We supply hand tools to fencing crews, farms and site fitters, and need a two-handed bolt cutter for our 300 mm size.
They cut rod, chain, mesh and fence wire outdoors, often far from a workshop. We expect to buy 50,000 a year.

1. It cuts soft steel rod up to 4.7 mm (about 490 MPa) and hard steel rod up to 4 mm (40 HRC). Allow 7.5 kN at the edges for the soft rod and 15 kN for the hard.
2. With the hands at the middle of the grips and pressing towards each other, each hand needs no more than 200 N for the soft rod and 400 N for the hard rod, at the worst point of the stroke.
3. The cutting edge is at least 20 mm long, and opens at least 8 mm at its middle.
4. Shut, the tool drops into our existing tray pocket, 305 mm long and 110 mm wide. At least 25 mm stays free between the grips, for gloved fingers.
5. It weighs no more than 800 g, as it is carried on a belt all day.
6. A 400 N push at the end of one grip leaves no permanent bend.
7. On a new tool the edges close to within 0.2 mm over their whole length, so that thin wire parts and does not fold.
8. Users can make up for worn edges on site with ordinary spanners and no new parts.
9. A hard squeeze with nothing in the jaws does not damage the edges.
10. It works in rain and mud. Users wipe and oil their tools. The handles must be easy to find in long grass.
11. The aim is a factory cost of 9 euros or less, packed in the tray.

---

**1. What the rod does to the tool**

The hard rod governs strength: 15 kN, which the user may place anywhere along the edge. I put the tip 29.5 mm ahead of the jaw pivots and the tail pin 53 mm behind them. A rod at the tip then needs 15,000 × 29.5 / 53 = 8.35 kN at the tail, which I round up to 8.4 kN, and the jaw pivot carries the sum, 23.4 kN. A 4 mm rod pushed home rests against the straps that join the jaws, 9 mm ahead of the pivots. Its centre is then 11 mm ahead, and it needs only 15,000 × 11 / 53 = 3.1 kN at the tail.

**2. Getting 15 kN out of two hands in 305 mm**

A plain cutter with one pivot is the cheapest. If it fills the pocket, mid-grip lies about 211 mm behind the pivot, and the deep hard rod takes 15,000 × 11 / 211 = 782 N per hand. That is far over 400 N.

I choose a compound lever. Two jaws rock on their own bolts, and two handles share a centre pivot and spread the jaw tails. The handle arms are 18.5 mm long and almost in line when shut, so the leverage climbs as the cut finishes. At 7° per handle the deep hard rod needs only 3,100 × 18.5 sin 7° / 149 = 47 N.

The hardest moment comes earlier, with the handles about 100° apart. There the hand's arm is 152 cos 50° − 13 sin 50° = 88 mm, and the force is 3,100 × 14.2 / 88 = 500 N before friction, still over the 400 N allowed. This is the design's main trade-off, and the check returns to it.

**3. Holding the jaws together and in step**

Two identical straps, one on each face, hold the jaw bolts 28 mm apart. Each is 18 × 4.76 mm with 8.5 mm holes, so the stress at the holes is 23,400 / (2 × 9.5 × 4.76) = 259 MPa. A single strap would see twice that and put the bolts in single shear. With two, the 8.4 mm shanks see 11,700 / 55.4 = 211 MPa.

Five pivots in a ring leave one freedom too many: one jaw could slide ahead of the other. A round tooth of 2.5 mm radius on the left jaw runs in a 2.6 mm gap in the right, between the straps, so both turn together.

**4. Jaws that are hard right through**

The jaws are 6.5 mm thick, in 42CrMo4. At the right jaw's bolt the section is about 22 mm deep, less the hole, and a hard rod at the tip bends it to about 900 MPa before any notch effect. A hard edge on a soft body would not carry that, and hardening body and edge separately costs a second step. One quench and a low temper give 56 HRC throughout, well above the 40 HRC rod.

The edge is a 75° wedge with a 0.2 mm land, 23 mm long, of which 20.2 mm stands at full height. Its bevels run out in a cone between the straps, which avoids a square notch. Both jaws come from one forging and differ only in the milled inner side, which serves the cost aim.

**5. Making up for wear**

Filing back the closing stops is the simple answer, but the arms are already nearly straight. It could gain only 18.5 × (1 − cos 7°) = 0.14 mm per tail, or 0.09 mm between the edges at their middle.

An eccentric centre bolt does better. Its 0.6 mm throw shifts the handles by 1.2 mm in all. A new tool stands 30° off the middle, which leaves 0.9 mm for closing: 0.9 × 18 / 53 = 0.31 mm at mid-edge. A plate with twelve notches holds the bolt's hexagon, so the setting does not rest on friction alone. A hardened bush on the offset journal takes the wear.

When shut, the rear ends of the edges lie between the straps. Open jaws swing them forward, so rods wear their front part but never reach their rear, yet the eccentric closes them by up to 0.9 × 9 / 53 = 0.15 mm. At full height these ends would meet first and keep worn edges apart, so their 2.5 mm are set back by 0.1 mm on each jaw, 0.2 mm in all. A slope 0.3 mm long leads up to the full edge, as a step would notch a jaw this hard.

The holes are set off by half of the 0.1 mm play, so that the linkage has its true lengths when a cut presses the pins home.

**6. Handles under 800 g**

A forging that ran the full length at the tube's outside section would add about 90 g per handle and bring the tool to about 880 g. So short forged knuckles carry tubes of 15.9 × 11.1 mm with a 1.5 mm wall. The flat sides stop the tube turning, and stock section sawn to length needs no forming of its end.

With 400 N at the grip's end, the tube sees 400 × 122 / 211 mm³ = 231 MPa where the knuckle's rails let go, against a yield of 355. The spigot's root sees 400 × 178 / 157 mm³ = 453 MPa, which hardened 42CrMo4 carries.

Each handle stands at 7° when shut. That leaves 27 mm between the grips and keeps the tool 99 mm wide. Lugs on the knuckles meet at this angle and end the stroke. Opening ends at about 72° per handle, when the fork cheeks meet.

The grips are firm orange TPU with a soft TPE palm pad 1.2 mm thick. The tubes are powder coated orange, to be seen in grass.

**How each family is made at 50,000 a year**

- Jaws and knuckles: drop forged with 7° draft from the mid-plane, then milled and drilled; hardened and blackened. The jaws are ground after hardening.
- Straps and adjustment plate: pierced and blanked from strip, hardened, blackened. The strap holes are drilled out and reamed.
- Jaw and lever bolts: cold headed, threads rolled, hardened, blackened.
- Eccentric bolt: headed, offset journal turned, hardened, zinc plated. Each journal lies within the one above, so the bolt goes in from one side.
- Bush: headed from 16MnCr5, case hardened, ground.
- Tubes: sawn, cross drilled, coated.
- Grips and pads: two-shot moulding, with a long core for the bore.
- Bought: two M8 and three M5 lock nuts with nylon inserts, two M8 and four M5 washers.

**Order of assembly**

1. Press the jaw bolts into the upper strap until their knurls bite.
2. Add both jaws with the tooth greased in its gap, then the lower strap, washers and nuts. Tighten until the jaws just swing.
3. Press each tube onto its knuckle and dimple it where the grip will cover it.
4. Grease the bush into the male eye, and slide the eye into the female fork.
5. Fit the plate, eccentric bolt, washer and nut, and leave the nut slack.
6. Slide the jaw tails into the forks; fit the lever bolts, washers and nuts.
7. Set the edge gap and tighten the centre nut.
8. Push on the grips until their barbs snap into the tubes.

**Check against the brief**

1. Capacity: soft rod met, as at the tip it bends the jaw at its bolt to 900 / 2 = 450 MPa. Hard rod met deep in the jaws, at 900 × 11 / 29.5 = 336 MPa, but **missed at the tip**: the root of the tooth gap just yields there, and I estimate cracking after about a thousand such cuts. A jaw this hard can break and throw splinters, so the forging must be deeper across the bolt, on its outer side. The depth has to be worked out and proved by repeated hard cuts at the tip; it adds mass.
2. Hand force: **missed**. Even deep in the jaws, the hard rod needs about 500 N at the peak and the soft rod, by the same sum, about 260 N. At the tip, at the same bite, the handles stand about 59° apart, and the forces rise to 8,400 × 9.1 / 126 = 607 N and about 300 N. Friction adds to them all. The pocket's length rules out much longer handles. For 200 N on soft rod pushed home, the hand's arm must be 88 × 260 / 200 = 114 mm, so the handles 26 / cos 50° = 40 mm longer, and more for friction. At the tip it takes 63 / cos 29° = 72 mm. From 65 mm longer, the push of item 6 would bend the tubes (400 × 187 / 211 = 355 MPa), so they would have to be stronger. Would you take a longer, wider pocket, or these forces?
3. Edge and opening: met, 20.2 mm at full height, all of it clear of the straps when shut, and 9.4 mm.
4. Pocket and fingers: met, 298.7 × 99 mm, with 27 mm between the grips on a new tool and about 25.5 mm once the eccentric is fully used up.
5. Mass: met, at an estimated 700 g; to be worked out again with the deeper jaws, and with longer handles if you choose them.
6. Push on one grip: met in the plane of the handles, at the stresses above; a push across that plane has to be worked out at the knuckle's thin web, then tested.
7. Edge gap: to be tested ahead of the straps, **missed** between them. Pivot play leaves an estimated 0.11 mm at the tip, and the spring of the parts adds to it. The set-back ends stand up to 0.2 mm further apart, so with the play they exceed the 0.2 mm allowed. As the jaws shut, the straps keep wire off all but their 0.3 mm slope: may the need leave these ends out? If not, the set-back must shrink.
8. Wear: **missed** next to the straps, otherwise to be tested. With 8 and 10 mm spanners the eccentric can close about 0.3 mm at mid-edge. The ends of the edges, between the straps and unworn at their rear, are set back by 2 × 0.1 = 0.2 mm in all, which leaves room for the 0.9 × 9 / 53 = 0.15 mm that it closes there. Closing on worn edges is still to be tested further forward, but fails next to the straps, where rods pushed home wear them: the tips close by up to 0.9 × 29.5 / 53 = 0.5 mm and, being less worn, meet first. Before release the adjustment must close the edges more evenly, say with eccentric jaw bolts.
9. Empty squeeze: the lugs take it only where they meet before the edges. With the eccentric set too tight, the edges meet first; the load on them has to be worked out, and each notch tested.
10. Weather: to be tested. The blackened parts rely on oil. The orange handles meet the need to be seen.
11. Cost: not costed. The shared jaw forging, identical straps, single jaw hardening and stock tube serve it.

One more weak spot: the centre pivot has two 0.1 mm fits in series, plus the eccentric's own seats, so it feels looser than the other four.

The model that follows doesn't yet have the deeper jaws. They hold up release, and so do the wear adjustment and your answers on hand force and the set-back ends.

design.py (build123d, millimetres) builds the pieces and their assembly, and ends with product, the parts list, where each made piece names the folder of its shop programs. Its other words: bodies: what moves as one, the first standing still; joins: how the copies of a body hold; joints: a tree, each at 0 in the pose drawn; after: joints that move first; holds_by: the pair that keeps a setting, or hand, or load; stops: copies that meet at the end of a range; loops: pins that close a linkage; couples: gears, screws, belts and cables; order: each copy with the way it comes from, and how far; show: about six seconds of the product at work; stands: false if it is held, hung or bolted down; set: formed after fitting; comes_out: pulls right out; yearly: how many are made in a year; spec: the ratings, loads, sizes and flows of such a product; turn: leaves its place by turning.

FILE: design.py
"""Compound lever bolt cutter, 300 mm, for 4.7 mm soft and 4 mm hard steel rod."""
from functools import cache
from math import acos, asin, atan2, cos, degrees, hypot, radians, sin, tan

from build123d import *


# Linkage, from pin to pin
SPREAD = 28  # between the jaw bolts
TAIL = 53  # jaw bolt to lever bolt, along the tool
ARM = 18.5  # centre pivot to lever bolt, square to the handle
SHUT, POSE = 7, 15
PLAY = 0.1  # in each pivot
# Holes are set off by half the play, so that the linkage has these sizes, and the edges close within 0.1, when a cut presses the pins home
LASH = PLAY / 2
THROW, NEW_SETTING = 0.6, 30  # of the eccentric, and its angle on a new tool, from which 0.9 of its 1.2 shift closes the edges
TAIL_PIN = (-TAIL, ARM * cos(radians(SHUT)) - SPREAD / 2)
DRAFT = 7  # of all forgings

# Jaws: origin on the jaw bolt. Outlines are arcs (centre x, centre y, radius) joined by tangents; a hollow's radius is negative.
JAW_T, JAW_STOCK, JAW_ROUND, EYE_R = 6.5, 1, 2.5, 5.4
PIVOT_EYE, TAIL_EYE = (0, LASH), (-TAIL, TAIL_PIN[1] - LASH)
TIP, EDGE_LENGTH, EDGE_Y = 29.5, 23, -SPREAD / 2
WEDGE, LAND = 75, 0.2  # the edge's included angle and its flat
SET_BACK, SLOPE, STRAP_W = 0.1, 0.3, 18  # between the straps, where its rear stays unworn, the edge is set back; it slopes up beside them
EDGE_FROM = TIP - EDGE_LENGTH
RUN_OUT_R = 0.5  # between the straps the bevels run out in a cone, of this radius at the land
RUN_OUT = (EDGE_FROM, EDGE_Y - RUN_OUT_R)
JAW_OUTLINE = [(TIP - 3.2, -13.5, 3.2), (TIP - 3.2, -11.5, 3.2), (-1, -20.5, 31.2), (-45, 14, -6),
               (*TAIL_EYE, EYE_R), (-16.5, -14, -7), (-6, -12, 3.2), (-1.5, -14.2, 3.2)]
TAIL_PANEL = [(-40, 2.1, 2.2), (-12, -2, 2.2), (-12, 5, 2.2), (-40, 3.4, 2.2)]
NOSE_PANEL = [(11.5, -2, 1.5), (19, -2, 1.5), (2, -15.5, 23), (11.5, 4.2, 1.5)]
PANEL_DEPTH, PANEL_DRAFT = 0.6, 30
# One round tooth between the straps keeps the jaws in step; it is centred on their pitch circle, behind the line of the bolts
TOOTH_R, GAP_R, TOOTH_ANGLE = 2.5, 2.6, 5
TOOTH = (EDGE_Y * sin(radians(TOOTH_ANGLE)), EDGE_Y * cos(radians(TOOTH_ANGLE)))
HEEL = (-12, -11, 0)
EDGE = [(EDGE_FROM, EDGE_Y + SET_BACK, 0), (STRAP_W / 2, EDGE_Y + SET_BACK, 0), (STRAP_W / 2 + SLOPE, EDGE_Y, 0), (TIP + 5, EDGE_Y, 0)]
LEFT_SIDE = [HEEL, (-6.3, -14.9, -GAP_R), (*TOOTH, TOOTH_R), (3.7, -15.4, -GAP_R), *EDGE]  # the inner sides as milled
RIGHT_SIDE = [HEEL, (-4.5, -12.5, 0.8), (*TOOTH, -GAP_R), (2.1, -12.9, 0.8), *EDGE]

# Straps and jaw bolts
STRAP_T = 4.76
STRAP_END = [(STRAP_W / 2, 20.2, 1), (0, 23.8, 20), (-STRAP_W / 2, 20.2, 1)]  # corners (x, y, radius)
STRAP_CORNERS = STRAP_END + [(-x, -y, r) for x, y, r in STRAP_END]
STRAP_Z = (JAW_T + PLAY) / 2
JAW_HOLE, JAW_THREAD, JAW_PITCH, JAW_BOLT_L, JAW_SHANK_L = 8.5, 8, 1.25, 28.5, 15.8  # M8; the shank bears in both straps
SHANK_CONE, BOLT_POINT = 0.3, 0.5  # on every bolt
DOME_D, DOME_RIM, DOME_H, DOME_ROUND = 11.5, 1.3, 3, 0.8
KNURL_D, KNURL_L = 8.6, 4  # drawn plain and as headed; the rolled crests rise to 8.85 and bite into the upper strap

# Knuckles: origin on the centre pivot, x along the handle, +y outward
FORK_H, FORK_GAP, WEB_T, RIB_T, KNUCKLE_ROUND = 13.5, JAW_T + 2 * PLAY, 5, 8.5, 1
CHEEK_T = (FORK_H - FORK_GAP) / 2
BOSS_R, CENTRE_R = 6, 7
LEVER_EYE, CENTRE_EYE = (0, ARM + LASH), (0, -LASH)
SEAT = (THROW * cos(radians(NEW_SETTING)), -THROW * sin(radians(NEW_SETTING)) - LASH)  # of the eccentric, in the female fork
HANDLE_Y, SHOULDER_X, COLLAR_FROM, COLLAR_L, COLLAR_RAMP = 13, -38, 0.7, 2.5, 3.5
LUG_X, LUG_R, LUG_STOCK = -26.5, 3.7, 0.6
LUG_Y = (LUG_R - LUG_STOCK + LUG_X * sin(radians(SHUT))) / cos(radians(SHUT))
WEB = [(-7, 17, 2), (-34.5, 17, 2), (-33.5, 9.7, 3), (LUG_X, LUG_Y, LUG_R), (-17, 2.3, -4.5), (-7, 8, 2)]
RIB = [(-34.5, 18, 2.6), (-6, 19, 3)]
MALE_BOSS = [(0, ARM, BOSS_R), (-11, 19.7, 3), (-1.5, 16, 4.5)]
MALE_ARM = [(0, 0, CENTRE_R), (12, 9.5, -8), (0, 17, 4), (-6, 12, 2), (-11, 3.5, -4)]  # carries the centre eye
FEMALE_BOSS = [(*SEAT, CENTRE_R), (11.7, 10.2, -8), (0, ARM, BOSS_R), (-7, 20.5, 3), (-8.7, 11, 3), (-9.8, 4, -3)]
FORK_FLOOR_R, FORK_DEPTH, FORK_ANGLE = 25, 6.8, 40  # the male fork's floor, as a side cutter leaves it
FORK_FLOOR_CENTRE = Vector(0, ARM) + Vector(FORK_FLOOR_R - FORK_DEPTH, 0).rotate(Axis.Z, FORK_ANGLE)
FEMALE_FLOOR = -7.4  # of the slot that takes both the jaw's tail and the male eye
BOSS_STOCK, BOSS_ROUND, EYE_FACED_R = 1, 2, 11.5
TRIM_Y, TRIM_ANGLE = 10.6, 30  # the male eye's facing runs out along the cheeks, so that the slot leaves no fins on them
SPIGOT_L, SPIGOT_POINT, SPIGOT_ROOM = 63, 1.5, 0.3  # as forged, it is free of the tube's bore by this room all round
ROOT_X, ROOT_R = 0.45, 1.5  # the tube's mouth seats on the spigot's root fillet
RAIL_T, RAIL_FROM, RAIL_STOCK, RAIL_GRIP = 3, 4.5, 1.1, 0.08  # a rail on each flash line, milled to a press fit in the tube
DIMPLE_X, DIMPLE_R, DIMPLE_DEPTH = 56, 3, 1.3  # two dimples under the grip lock the tube on

# Lever bolts, eccentric, bush and adjustment plate
LEVER_HOLE, LEVER_THREAD, LEVER_PITCH, LEVER_BOLT_L, LEVER_SHANK_L = 5.5, 5, 0.8, 23.5, 14.3  # M5; the shank bears in both cheeks
LEVER_AF, LEVER_HEAD_H = 8, 3.5
ECCENTRIC_AF, ECCENTRIC_HEAD_H = 10, 3.5
ECCENTRIC_L, ECCENTRIC_SHANK_L = 23, 13.4
TOP_HOLE, BUSH_BORE, BUSH_D, BUSH_L, BUSH_CHAMFER = 8.5, 7, 9.5, 6.3, 0.2
HEAD_LIFT = 0.2  # the eccentric's shoulder seats on the lower cheek before its head meets the upper
JOURNAL_L, SHOULDER_L = CHEEK_T, HEAD_LIFT + CHEEK_T + FORK_GAP
PLATE_T, PLATE_R, PLATE_END_R, NOTCH_PLAY = 1.21, 7.4, 4.5, 0.2  # its twelve notches take the eccentric's head
PLATE_HOLE, PLATE_HOLE_AT = 5.6, (-SEAT[0], SEAT[1] + LASH - ARM)  # for the female knuckle's lever bolt

# Bought: nylon-insert lock nuts, stocked as ISO 7040 in these sizes (across flats, hexagon's height, whole height, collar at foot and top)
LOCK_NUTS = {JAW_THREAD: (13, 6.8, 9.2, 12.2, 10.4), LEVER_THREAD: (8, 4.7, 6.2, 7.5, 6.4)}
# Washers ISO 7089 M8 and ISO 7091 M5 keep the nuts off the threads' run-outs; one more makes up for the plate on the male side
JAW_WASHER_D, JAW_WASHER_HOLE, JAW_WASHER_T = 16, 8.4, 1.6
WASHER_D, WASHER_HOLE, WASHER_T = 10, 5.5, 1

# Tubes and grips: origin on the tube's axis, at the front end
TUBE_W, TUBE_H, TUBE_R = 15.875, 11.112, 4.5
TUBE_WALL, TUBE_L = 1.5, 174
RAILS_W = TUBE_W - 2 * TUBE_WALL + RAIL_GRIP
CATCH_X, CATCH_D, BARB = 12 - TUBE_L, 5, 0.8  # a cross hole near the tube's end takes two barbs of the grip
GRIP_X, GRIP_L, GRIP_R, GRIP_INNER = -88, 128, 10.7, 10
GRIP_CORNER, GRIP_ROUND = 3, 1.5
GRIP_SQUEEZE, GRIP_LEAD = 0.3, 0.8  # of the bore on the tube, and the chamfer at its mouth
FINGERS, FINGER_X, FINGER_PITCH = 4, 48, 19.5
CREST_Y, CREST_R, TROUGH_Y, TROUGH_R = 11, 10, 9.5, 18
PAD_FROM, PAD_TO, PAD_LOBE, PAD_STEP = 8.5, 123, 24, 6
PAD_T = 1.2  # a cushion of 60 Shore A rubber on the firm 95 Shore A body
PAD_EDGE, PAD_WAIST = -2, 4.5  # how far the pad reaches round, from the tube's axis

ON_FLOOR, HANGING = (Align.CENTER, Align.CENTER, Align.MIN), (Align.CENTER, Align.CENTER, Align.MAX)


def tangents(arcs):
    """The straights (start, end) that lead from each arc to the next."""
    for (x0, y0, r0), (x1, y1, r1) in zip(arcs, arcs[1:]):
        out = atan2(y1 - y0, x1 - x0) - acos((r0 - r1) / hypot(x1 - x0, y1 - y0))
        yield (x0 + r0 * cos(out), y0 + r0 * sin(out)), (x1 + r1 * cos(out), y1 + r1 * sin(out))


def outline(arcs):
    """A face whose rim runs anticlockwise round the arcs, from tangent to tangent."""
    with BuildSketch(mode=Mode.PRIVATE) as plan:
        with BuildLine():
            lines = [Line(*ends) for ends in tangents(arcs + arcs[:1])]
            for before, after, (_, _, radius) in zip(lines[-1:] + lines, lines, arcs):
                if radius:
                    TangentArc(before @ 1, after @ 0, tangent=before % 1)
        make_face()
    return plan.sketch


def forged(plan, thickness, radius=KNUCKLE_ROUND):
    """A plan drafted both ways from the parting plane, with rounded edges."""
    with BuildPart(mode=Mode.PRIVATE) as slab:
        extrude(plan, thickness / 2, taper=DRAFT)
        fillet(slab.edges().group_by(Axis.Z)[-1], radius)
        mirror(about=Plane.XY)
    return slab.part


@cache
def jaw_forging():
    top = JAW_T / 2 + JAW_STOCK
    with BuildPart() as jaw:
        add(forged(outline(JAW_OUTLINE), 2 * top, JAW_ROUND))
        with BuildSketch(Plane.XY.offset(top)):
            add([outline(TAIL_PANEL), outline(NOSE_PANEL)])
        panels = extrude(amount=-JAW_STOCK - PANEL_DEPTH, taper=PANEL_DRAFT, mode=Mode.SUBTRACT)
        mirror(panels, Plane.XY, mode=Mode.SUBTRACT)
    return jaw.part


def finished_jaw(inner_side):
    rise = tan(radians(WEDGE / 2))
    with BuildPart() as jaw:
        add(jaw_forging())
        with BuildSketch():  # what is left when faces, tooth and edge are milled
            add(outline(inner_side + [(2 * TIP, SPREAD, 0), (-2 * TAIL, SPREAD, 0), (-2 * TAIL, EDGE_Y, 0)]))
        extrude(amount=JAW_T / 2, both=True, mode=Mode.INTERSECT)
        with Locations(PIVOT_EYE):
            Hole(JAW_HOLE / 2)
        with Locations(TAIL_EYE):
            Hole(LEVER_HOLE / 2)
        with BuildSketch(Plane.YZ.offset(EDGE_FROM)):
            Polygon((EDGE_Y, LAND / 2), (EDGE_Y + JAW_T / rise, LAND / 2 + JAW_T), (EDGE_Y, JAW_T), align=None)
        bevel = extrude(amount=TIP, mode=Mode.SUBTRACT)
        with Locations((*RUN_OUT, LAND / 2)):
            run_out = Cone(RUN_OUT_R, RUN_OUT_R + JAW_T / rise, JAW_T, align=ON_FLOOR, mode=Mode.SUBTRACT)
        mirror([bevel, run_out], Plane.XY, mode=Mode.SUBTRACT)
    return jaw.part


def make_left_jaw():
    return finished_jaw(LEFT_SIDE)


def make_right_jaw():
    return finished_jaw(RIGHT_SIDE)


def make_strap():
    with BuildPart() as strap:
        with BuildSketch():
            with BuildLine():
                FilletPolyline([(x, y) for x, y, _ in STRAP_CORNERS], radius=[r for _, _, r in STRAP_CORNERS], close=True)
            make_face()
        extrude(amount=STRAP_T)
        with GridLocations(0, SPREAD, 1, 2):
            Hole(JAW_HOLE / 2)
    return strap.part


def tube_section(inset=0):
    """The flat-sided section of tube and collar; inset, that of a bore or the spigot."""
    return RectangleRounded(TUBE_W - 2 * inset, TUBE_H - 2 * inset, TUBE_R - inset)


def dimples(inset):
    """The two balls that dent the tube's outside or, inset by the wall, its bore."""
    ball = Sphere(DIMPLE_R + inset, mode=Mode.PRIVATE)
    return [Pos(-DIMPLE_X, 0, side * (TUBE_H / 2 + DIMPLE_R - DIMPLE_DEPTH)) * ball for side in (1, -1)]


@cache
def spigot():
    """With its collar, rails and the dimples' seats."""
    under, y = TUBE_WALL + SPIGOT_ROOM, RAILS_W / 2 + RAIL_STOCK - RAIL_T / 2
    sections = [(-SPIGOT_L, under + SPIGOT_POINT), (SPIGOT_POINT - SPIGOT_L, under), (ROOT_X, under),
                (COLLAR_FROM, 0), (COLLAR_L, 0), (COLLAR_L + COLLAR_RAMP, COLLAR_RAMP)]
    rail = [(-RAIL_FROM - RAIL_T / 2, y), (10 - SPIGOT_L, y), (4 - SPIGOT_L, y - 2)]  # it ends in a lead-in
    with BuildPart() as body:
        for x, inset in sections:
            with BuildSketch(Plane.YZ.offset(x)):
                tube_section(inset)
        loft(ruled=True)
        fillet(body.edges().filter_by_position(Axis.X, ROOT_X - 0.01, ROOT_X + 0.01), ROOT_R)
        add(forged(outline([(x, y, RAIL_T / 2) for x, y in rail] + [(x, -y, RAIL_T / 2) for x, y in rail[::-1]]), RAIL_T))
        add(dimples(TUBE_WALL), mode=Mode.SUBTRACT)
    return body.part


def knuckle_forging(*heads):
    """Spigot, web with its stop lug, and outer rib, behind the given heads."""
    with BuildPart() as knuckle:
        add(Pos(SHOULDER_X, HANDLE_Y) * spigot())
        add(forged(outline(WEB), WEB_T))
        add(forged(outline(RIB), RIB_T))
        add(heads)
    return knuckle.part


def milled_off():
    """The stock on the stop lug, whose flat lies in the tool's middle plane, and on both rails."""
    lug = Rot(Z=SHUT) * Pos(LUG_X, -LUG_R / 2) * Box(2 * LUG_R, LUG_R, FORK_H, mode=Mode.PRIVATE)
    rail = Box(SPIGOT_L, RAIL_T, FORK_H, mode=Mode.PRIVATE)
    return [lug] + [Pos(SHOULDER_X - RAIL_FROM - SPIGOT_L / 2, HANDLE_Y + side * (RAILS_W + RAIL_T) / 2) * rail for side in (1, -1)]


@cache
def male_forging():
    return knuckle_forging(forged(outline(MALE_BOSS), FORK_H + 2 * BOSS_STOCK, BOSS_ROUND), forged(outline(MALE_ARM), JAW_T + 2 * BOSS_STOCK))


@cache
def female_forging():
    return knuckle_forging(forged(outline(FEMALE_BOSS), FORK_H + 2 * BOSS_STOCK, BOSS_ROUND))


def make_male_knuckle():
    with BuildPart() as knuckle:
        add(male_forging())
        add(milled_off(), mode=Mode.SUBTRACT)
        Box(4 * TAIL, 2 * SPREAD, FORK_H, mode=Mode.INTERSECT)
        with Locations((0, 0, JAW_T), (0, 0, -JAW_T)):
            Cylinder(EYE_FACED_R, JAW_T, mode=Mode.SUBTRACT)
            Box(ARM, TRIM_Y, JAW_T, rotation=(0, 0, TRIM_ANGLE), align=(Align.MIN, Align.MIN, Align.CENTER), mode=Mode.SUBTRACT)
        with Locations(FORK_FLOOR_CENTRE):
            Cylinder(FORK_FLOOR_R, FORK_GAP, mode=Mode.SUBTRACT)
        with Locations(CENTRE_EYE):
            Hole(BUSH_D / 2)
        with Locations(LEVER_EYE):
            Hole(LEVER_HOLE / 2)
    return knuckle.part


def make_female_knuckle():
    with BuildPart() as knuckle:
        add(female_forging())
        add(milled_off(), mode=Mode.SUBTRACT)
        Box(4 * TAIL, 2 * SPREAD, FORK_H, mode=Mode.INTERSECT)
        with Locations((FEMALE_FLOOR, 0)):
            Box(2 * ARM, 4 * ARM, FORK_GAP, align=(Align.MIN, Align.CENTER, Align.CENTER), mode=Mode.SUBTRACT)
        with Locations(LEVER_EYE, SEAT):
            Hole(LEVER_HOLE / 2)
        with BuildSketch(), Locations(SEAT):
            Circle(TOP_HOLE / 2)
        extrude(amount=-FORK_H, mode=Mode.SUBTRACT)
    return knuckle.part


def hexagon(across_flats, height):
    """A hexagon on z = 0, its upper corners chamfered."""
    with BuildPart(mode=Mode.PRIVATE) as head:
        with BuildSketch():
            RegularPolygon(across_flats / 2, 6, major_radius=False)
        extrude(amount=height)
        Cone(across_flats / 2 + height * 3**0.5 - 0.1, across_flats / 2 - 0.1, height, align=ON_FLOOR, mode=Mode.INTERSECT)
    return head.part


def shank(hole, plain, thread, length):
    """A bolt below its head: plain bearing shank, cone, thread and point."""
    r, major = (hole - PLAY) / 2, thread / 2
    with BuildPart(mode=Mode.PRIVATE) as bolt:
        with BuildSketch(Plane.XZ):
            Polygon((0, 0), (r, 0), (r, -plain), (major, -plain - SHANK_CONE), (major, BOLT_POINT - length), (major - BOLT_POINT, -length), (0, -length), align=None)
        revolve()
    return bolt.part


def dome_profile():
    """The top of a jaw bolt's head, from the axis to the rim."""
    with BuildLine(mode=Mode.PRIVATE) as dome:
        crown = TangentArc((0, DOME_H), (DOME_D / 2 - DOME_ROUND, DOME_H - DOME_ROUND), tangent=(1, 0))
        TangentArc(crown @ 1, (DOME_D / 2, DOME_RIM), tangent=crown % 1)
    return dome.wire()


def make_jaw_bolt():
    with BuildPart() as bolt:
        with BuildSketch(Plane.XZ):
            with BuildLine():
                add(dome_profile())
                Polyline((DOME_D / 2, DOME_RIM), (DOME_D / 2, 0), (0, 0), (0, DOME_H))
            make_face()
        revolve()
        Cylinder(KNURL_D / 2, KNURL_L, align=HANGING)
        add(shank(JAW_HOLE, JAW_SHANK_L, JAW_THREAD, JAW_BOLT_L))
    return bolt.part


def make_lever_bolt():
    with BuildPart() as bolt:
        add(shank(LEVER_HOLE, LEVER_SHANK_L, LEVER_THREAD, LEVER_BOLT_L))
        add(hexagon(LEVER_AF, LEVER_HEAD_H))
    return bolt.part


def make_eccentric_bolt():
    with BuildPart() as bolt:
        add(shank(LEVER_HOLE, ECCENTRIC_SHANK_L, LEVER_THREAD, ECCENTRIC_L))
        Cylinder((TOP_HOLE - PLAY) / 2, JOURNAL_L, align=HANGING)
        with Locations((-THROW, 0)):
            Cylinder((BUSH_BORE - PLAY) / 2, SHOULDER_L, align=HANGING)
        add(hexagon(ECCENTRIC_AF, ECCENTRIC_HEAD_H))
    return bolt.part


def make_bush():
    with BuildPart() as bush:
        Cylinder((BUSH_D - PLAY) / 2, BUSH_L)
        chamfer(bush.edges().filter_by(GeomType.CIRCLE), BUSH_CHAMFER)
        Hole(BUSH_BORE / 2)
    return bush.part


def plate_plan():
    return outline([(0, 0, PLATE_R), (*PLATE_HOLE_AT, PLATE_END_R)])


def make_adjustment_plate():
    with BuildPart() as plate:
        with BuildSketch():
            add(plate_plan())
            for turn in (0, 30):
                RegularPolygon((ECCENTRIC_AF + NOTCH_PLAY) / 2, 6, major_radius=False, rotation=turn, mode=Mode.SUBTRACT)
        extrude(amount=PLATE_T)
        with Locations(PLATE_HOLE_AT):
            Hole(PLATE_HOLE / 2)
    return plate.part


def tube_form(inset):
    """The tube's outside or, inset by the wall, its bore."""
    with BuildPart(mode=Mode.PRIVATE) as form:
        with BuildSketch(Plane.YZ):
            tube_section(inset)
        extrude(amount=-TUBE_L)
        add(dimples(inset), mode=Mode.SUBTRACT)
    return form.part


def make_tube():
    with BuildPart() as tube:
        add(tube_form(0))
        add(tube_form(TUBE_WALL), mode=Mode.SUBTRACT)
        with Locations((CATCH_X, 0)):
            Hole(CATCH_D / 2)
    return tube.part


@cache
def grip_sleeve():
    """The whole outside of a grip: a D section, with finger scallops on its flat side."""
    plan = [(0, -GRIP_INNER, 0), (0, 0, 0), (-GRIP_L, 0, 0), (-GRIP_L, -CREST_Y, 0)]
    for x in (-FINGER_X - k * FINGER_PITCH for k in reversed(range(FINGERS))):
        plan += [(x - FINGER_PITCH / 2, -TROUGH_Y - TROUGH_R, -TROUGH_R), (x, CREST_R - CREST_Y, CREST_R)]
    plan.append((FINGER_PITCH / 2 - FINGER_X, -GRIP_INNER - TROUGH_R, -TROUGH_R))
    with BuildPart() as sleeve:
        extrude(outline(plan), GRIP_R, both=True)
        fillet(sleeve.edges().filter_by(lambda e: e.center().Y < -GRIP_R * 0.75 and abs(e.center().Z) > GRIP_R / 2), GRIP_CORNER)
        with BuildSketch(Plane.YZ):
            Circle(GRIP_R)
            split(bisect_by=Plane.YZ)
        extrude(amount=-GRIP_L)
        ends = sleeve.faces().sort_by(Axis.X)
        fillet(ends[0].edges() + ends[-1].edges(), GRIP_ROUND)
    return sleeve.part

@cache
def pad_room():
    """The waisted recess that the second shot fills."""
    front, back = -PAD_FROM - PAD_LOBE, PAD_LOBE - PAD_TO
    with BuildPart() as room:
        with BuildSketch():
            with BuildLine():
                FilletPolyline((-PAD_TO, 2 * GRIP_R), (-PAD_TO, PAD_EDGE), (back, PAD_EDGE), (back + PAD_STEP, PAD_WAIST), (front - PAD_STEP, PAD_WAIST),
                               (front, PAD_EDGE), (-PAD_FROM, PAD_EDGE), (-PAD_FROM, 2 * GRIP_R), radius=PAD_STEP, close=True)
            make_face()
        extrude(amount=2 * GRIP_R, both=True)
        with BuildSketch(Plane.YZ), Locations((-GRIP_R / 2, 0)):
            SlotCenterToCenter(GRIP_R, 2 * (GRIP_R - PAD_T))
        extrude(amount=-GRIP_L, mode=Mode.SUBTRACT)
    return room.part


def grip_bore():
    """The room for the tube, a little under its size, with a lead-in at the mouth and two round barbs."""
    under, depth = GRIP_SQUEEZE / 2, TUBE_L + GRIP_X - SHOULDER_X
    with BuildPart(mode=Mode.PRIVATE) as bore:
        for x, inset in (0, under - GRIP_LEAD), (-GRIP_LEAD, under), (-depth, under):
            with BuildSketch(Plane.YZ.offset(x)):
                tube_section(inset)
        loft(ruled=True)
        with Locations([(SHOULDER_X + CATCH_X - GRIP_X, 0, side * ((TUBE_H + CATCH_D) / 2 - BARB)) for side in (1, -1)]):
            Sphere(CATCH_D / 2, mode=Mode.SUBTRACT)
    return bore.part


def make_grip():
    with BuildPart() as grip:
        add(grip_sleeve())
        add(pad_room(), mode=Mode.SUBTRACT)
        add(grip_bore(), mode=Mode.SUBTRACT)
    return grip.part

def make_palm_pad():
    with BuildPart() as pad:
        add(grip_sleeve())
        add(pad_room(), mode=Mode.INTERSECT)
    return pad.part


def plain_washer(d, hole, thickness):
    with BuildPart() as washer:
        Cylinder(d / 2, thickness, align=ON_FLOOR)
        Hole(hole / 2)
    return washer.part


def make_jaw_washer():
    return plain_washer(JAW_WASHER_D, JAW_WASHER_HOLE, JAW_WASHER_T)


def make_washer():
    return plain_washer(WASHER_D, WASHER_HOLE, WASHER_T)


def lock_nut(thread):
    across_flats, hexagon_h, height, foot_d, top_d = LOCK_NUTS[thread]
    with BuildPart() as nut:
        with Locations((0, 0, hexagon_h / 2)):
            add(hexagon(across_flats, hexagon_h / 2))
        mirror(about=Plane.XY.offset(hexagon_h / 2))
        with Locations((0, 0, hexagon_h)):
            Cone(foot_d / 2, top_d / 2, height - hexagon_h, align=ON_FLOOR)
        Hole(thread / 2)
    return nut.part


def make_jaw_nut():
    return lock_nut(JAW_THREAD)


def make_lock_nut():
    return lock_nut(LEVER_THREAD)


TAIL_R, TAIL_ANGLE = hypot(*TAIL_PIN), atan2(TAIL_PIN[1], TAIL)
LEVER_Y = ARM * cos(radians(POSE))
JAW_POSE = degrees(TAIL_ANGLE - asin((LEVER_Y - SPREAD / 2) / TAIL_R))
LEVER_X = -TAIL_R * cos(TAIL_ANGLE - radians(JAW_POSE))
CENTRE_X = LEVER_X - ARM * sin(radians(POSE))
OPEN_Y = BOSS_R - FORK_GAP / 2 * tan(radians(DRAFT))  # fully open, the cheeks of the two forks meet
OPEN, JAW_SWING = degrees(acos(OPEN_Y / ARM)), degrees(TAIL_ANGLE - asin((OPEN_Y - SPREAD / 2) / TAIL_R))
MID_Z = JAW_BOLT_L - STRAP_Z - STRAP_T
MID, FLIP = Pos(Z=MID_Z), Rot(X=180)
LEFT_JAW = MID * Pos(Y=SPREAD / 2) * Rot(Z=JAW_POSE)
RIGHT_JAW = MID * FLIP * Pos(Y=SPREAD / 2) * Rot(Z=JAW_POSE)
MALE = MID * Pos(CENTRE_X) * Rot(Z=-POSE)
FEMALE = MID * Pos(CENTRE_X) * Rot(Z=POSE)
ECCENTRIC = FEMALE * Rot(Z=NEW_SETTING) * Pos(THROW)

if __name__ == "__main__":
    strap, jaw_bolt, jaw_washer, jaw_nut = make_strap(), make_jaw_bolt(), make_jaw_washer(), make_jaw_nut()
    lever_bolt, washer, nut, tube, grip, pad = make_lever_bolt(), make_washer(), make_lock_nut(), make_tube(), make_grip(), make_palm_pad()
    jaw_pivots = [MID * Pos(Y=side * SPREAD / 2) for side in (1, -1)]
    male_pivot, female_pivot = MALE * Pos(Y=ARM), FEMALE * Pos(Y=-ARM)
    over, under = Pos(Z=FORK_H / 2), FLIP * Pos(Z=FORK_H / 2)
    nut_seats = [at * under for at in (male_pivot, female_pivot, ECCENTRIC)]
    tubes = [MALE * Pos(SHOULDER_X, HANDLE_Y), FEMALE * Pos(SHOULDER_X, -HANDLE_Y)]
    grips = [handle * Pos(GRIP_X, HANDLE_Y) for handle in (MALE, FEMALE * FLIP)]
    assembly = Compound(children=[
        MID * Pos(Z=STRAP_Z) * strap,  # Strap-1
        MID * Pos(Z=-STRAP_Z - STRAP_T) * strap,  # Strap-2
        LEFT_JAW * make_left_jaw(),  # Left jaw-1
        RIGHT_JAW * make_right_jaw(),  # Right jaw-1
        *[at * Pos(Z=STRAP_Z + STRAP_T) * jaw_bolt for at in jaw_pivots],  # Jaw bolt
        *[at * FLIP * Pos(Z=STRAP_Z + STRAP_T) * jaw_washer for at in jaw_pivots],  # Jaw washer
        *[at * FLIP * Pos(Z=STRAP_Z + STRAP_T + JAW_WASHER_T) * jaw_nut for at in jaw_pivots],  # Jaw nut
        MALE * make_male_knuckle(),  # Male knuckle-1
        FEMALE * FLIP * make_female_knuckle(),  # Female knuckle-1
        MALE * make_bush(),  # Bush-1
        ECCENTRIC * over * Rot(Z=-NEW_SETTING) * make_adjustment_plate(),  # Adjustment plate-1
        ECCENTRIC * over * Pos(Z=HEAD_LIFT) * make_eccentric_bolt(),  # Eccentric bolt-1
        *[at * over * lever_bolt for at in (male_pivot * Pos(Z=WASHER_T), female_pivot * Pos(Z=PLATE_T))],  # Lever bolt
        *[at * washer for at in (*nut_seats, male_pivot * over)],  # Washer
        *[at * Pos(Z=WASHER_T) * nut for at in nut_seats],  # Lock nut
        *[at * tube for at in tubes],  # Tube
        *[at * grip for at in grips],  # Grip
        *[at * pad for at in grips],  # Palm pad
    ])

AT_SHUT, AT_OPEN = SHUT - POSE - JAW_POSE, OPEN + JAW_SWING - POSE - JAW_POSE
SLACKEN = 630  # the centre nut is backed off so far, to lift the eccentric's head out of the plate
LIFT = SLACKEN / 360 * LEVER_PITCH
NUT_OFF = (ECCENTRIC_L - HEAD_LIFT - FORK_H - WASHER_T) / LEVER_PITCH * 360
BLACK, UP, DOWN = "blackened steel", [0, 0, 1], [0, 0, -1]
BACK = [[-cos(radians(POSE)), side * sin(radians(POSE)), 0] for side in (1, -1)]
product = {
    "name": "Compound lever bolt cutter, 300 mm",
    "yearly": 50000,
    "pieces": {
        "Left jaw": {"folder": "left_jaw", "material": "alloy steel 42CrMo4", "finish": BLACK},
        "Right jaw": {"folder": "right_jaw", "material": "alloy steel 42CrMo4", "finish": BLACK},
        "Strap": {"folder": "strap", "material": "steel C45", "finish": BLACK},
        "Jaw bolt": {"folder": "jaw_bolt", "material": "bolt steel 23MnB4", "finish": BLACK},
        "Male knuckle": {"folder": "male_knuckle", "material": "alloy steel 42CrMo4", "finish": BLACK},
        "Female knuckle": {"folder": "female_knuckle", "material": "alloy steel 42CrMo4", "finish": BLACK},
        "Lever bolt": {"folder": "lever_bolt", "material": "bolt steel 23MnB4", "finish": BLACK},
        "Eccentric bolt": {"folder": "eccentric_bolt", "material": "bolt steel 23MnB4", "finish": "zinc steel"},
        "Bush": {"folder": "bush", "material": "case-hardening steel 16MnCr5", "finish": BLACK},
        "Adjustment plate": {"folder": "adjustment_plate", "material": "steel C45", "finish": BLACK},
        "Tube": {"folder": "tube", "material": "structural steel S355", "finish": "#ff6e24 paint", "set": True},  # the paint is a powder coat
        "Grip": {"folder": "grip", "material": "TPU", "finish": "#ff6e24 plastic"},
        "Palm pad": {"folder": "palm_pad", "material": "TPE", "finish": "#323238 plastic"},
        "Jaw nut": {"bought": "ISO7040 M8", "finish": BLACK},
        "Lock nut": {"bought": "ISO7040 M5", "finish": BLACK},
        "Jaw washer": {"bought": "ISO7089 M8", "finish": BLACK},
        "Washer": {"bought": "plain washer ISO 7091 M5", "material": "steel", "finish": BLACK},
    },
    "bodies": {
        "straps": ["Strap-1", "Strap-2"],
        "left jaw": ["Left jaw-1"],
        "right jaw": ["Right jaw-1"],
        "male handle": ["Male knuckle-1", "Tube-1", "Grip-1", "Palm pad-1", "Lever bolt-1", "Washer-1", "Washer-4", "Lock nut-1"],
        "female handle": ["Female knuckle-1", "Adjustment plate-1", "Tube-2", "Grip-2", "Palm pad-2", "Lever bolt-2", "Washer-2", "Lock nut-2"],
        "eccentric": ["Eccentric bolt-1"],
        "centre nut": ["Lock nut-3", "Washer-3"],
        "bush": ["Bush-1"],
    },
    "joins": [
        ["Jaw bolt-1", "Strap-1", "press"], ["Jaw bolt-2", "Strap-1", "press"],
        ["Tube-1", "Male knuckle-1", "press"], ["Tube-2", "Female knuckle-1", "press"],
        ["Tube-1", "Male knuckle-1", "crimp"], ["Tube-2", "Female knuckle-1", "crimp"],
        ["Grip-1", "Tube-1", "press"], ["Grip-2", "Tube-2", "press"], ["Grip-1", "Tube-1", "snap"], ["Grip-2", "Tube-2", "snap"],
        ["Palm pad-1", "Grip-1", "overmould"], ["Palm pad-2", "Grip-2", "overmould"],
    ],
    "joints": [
        {"name": "left jaw", "type": "hinge", "on": "straps", "moves": "left jaw", "at": LEFT_JAW.position, "axis": UP,
         "range": [-JAW_POSE, JAW_SWING - JAW_POSE]},
        {"name": "right jaw", "type": "hinge", "on": "straps", "moves": "right jaw", "at": RIGHT_JAW.position, "axis": UP},
        {"name": "handles", "type": "hinge", "on": "right jaw", "moves": "female handle", "at": [LEVER_X, -LEVER_Y, MID_Z], "axis": UP,
         "range": [AT_SHUT, AT_OPEN], "holds_by": "hand"},
        {"name": "male lever", "type": "hinge", "on": "left jaw", "moves": "male handle", "at": [LEVER_X, LEVER_Y, MID_Z], "axis": UP},
        {"name": "edge gap", "type": "turn-slide", "on": "female handle", "moves": "eccentric", "at": ECCENTRIC.position, "axis": UP,
         "range": {"slide": [0, LIFT], "turn": [-180, 180]}, "after": {"centre nut": SLACKEN, "edge gap.slide": LIFT},
         "holds_by": ["Washer-3", "Female knuckle-1"]},  # the nut holds it down; the plate's notches, 30 degrees apart, stop it turning
        {"name": "centre nut", "type": "screw", "on": "eccentric", "moves": "centre nut", "at": ECCENTRIC.position, "axis": DOWN,
         "pitch": LEVER_PITCH, "range": [0, NUT_OFF], "comes_out": True},
        {"name": "bush", "type": "turn-slide", "on": "eccentric", "moves": "bush", "at": MALE.position, "axis": UP},  # floats between journal and eye
    ],
    "loops": [{"between": ["male handle", "bush"], "at": MALE.position, "axis": UP}],
    "couples": [{"follows": "right jaw", "drive": "left jaw", "ratio": -1, "between": ["Right jaw-1", "Left jaw-1"]}],
    "stops": [
        {"joint": "handles", "at": AT_SHUT, "between": ["Male knuckle-1", "Female knuckle-1"]},
        {"joint": "handles", "at": AT_OPEN, "between": ["Male knuckle-1", "Female knuckle-1"]},
    ],
    "order": [
        {"put": ["Strap-1"]},
        {"put": ["Jaw bolt-1", "Jaw bolt-2"], "from": UP, "travel": 30},
        {"put": ["Left jaw-1"], "from": DOWN, "travel": 30},
        {"put": ["Right jaw-1"], "from": DOWN, "travel": 30},
        {"put": ["Strap-2"], "from": DOWN, "travel": 20},
        {"put": ["Jaw washer-1", "Jaw washer-2"], "from": DOWN, "travel": 15},
        {"put": ["Jaw nut-1", "Jaw nut-2"], "from": DOWN, "travel": 15},  # run up until the jaws just swing; the nylon keeps them there
        {"group": "handles", "steps": [
            {"put": ["Male knuckle-1"]},
            {"put": ["Tube-1"], "from": BACK[0], "travel": 70},
            {"put": ["Bush-1"], "from": UP, "travel": 15},  # grease keeps it in the eye
            {"group": "female handle", "steps": [{"put": ["Female knuckle-1"]}, {"put": ["Tube-2"], "from": BACK[1], "travel": 70}]},
            {"put": ["@female handle"], "from": [0, -1, 0], "travel": 40},
            {"put": ["Adjustment plate-1"], "from": UP, "travel": 10},
            {"put": ["Eccentric bolt-1"], "from": UP, "travel": 25},
            {"put": ["Washer-3"], "from": DOWN, "travel": 15},
            {"put": ["Lock nut-3"], "from": DOWN, "travel": 15},  # left slack until the lever bolts are in and the gap is set
        ]},
        {"put": ["@handles"], "from": [-1, 0, 0], "travel": 30},
        {"put": ["Washer-4"], "from": UP, "travel": 10},
        {"put": ["Lever bolt-1", "Lever bolt-2"], "from": UP, "travel": 25},
        {"put": ["Washer-1", "Washer-2"], "from": DOWN, "travel": 15},
        {"put": ["Lock nut-1", "Lock nut-2"], "from": DOWN, "travel": 15},  # only snug, so that the forks stay free
        # Each pad is moulded onto its grip, not put on
        {"group": "male grip", "steps": [{"put": ["Grip-1"]}, {"put": ["Palm pad-1"], "from": [sin(radians(POSE)), cos(radians(POSE)), 0], "travel": 20}]},
        {"put": ["@male grip"], "from": BACK[0], "travel": 130},
        {"group": "female grip", "steps": [{"put": ["Grip-2"]}, {"put": ["Palm pad-2"], "from": [sin(radians(POSE)), -cos(radians(POSE)), 0], "travel": 20}]},
        {"put": ["@female grip"], "from": BACK[1], "travel": 130},
    ],
    "show": [
        {"move": {"handles": handles, "centre nut": nut, "edge gap.slide": lift, "edge gap.turn": turn}, "seconds": seconds}
        for handles, nut, lift, turn, seconds in [
            (AT_OPEN, 0, 0, 0, 1.5), (AT_SHUT, 0, 0, 0, 2), (0, 0, 0, 0, 0.5),
            (0, SLACKEN, 0, 0, 0.6), (0, SLACKEN, LIFT, 0, 0.3), (0, SLACKEN, LIFT, -60, 0.6), (0, SLACKEN, 0, -60, 0.3), (0, 0, 0, -60, 0.6)]
    ],
    "stands": False,
    "spec": {
        "size": [300, None, None],
        "grams": 700,
        "work": [{"drive": "handles", "by": "arm", "out": "right jaw", "travel": 9, "newtons": 15000 * 15}],
        "loads": [{"joint": "handles", "newtons": 400}],
    },
}
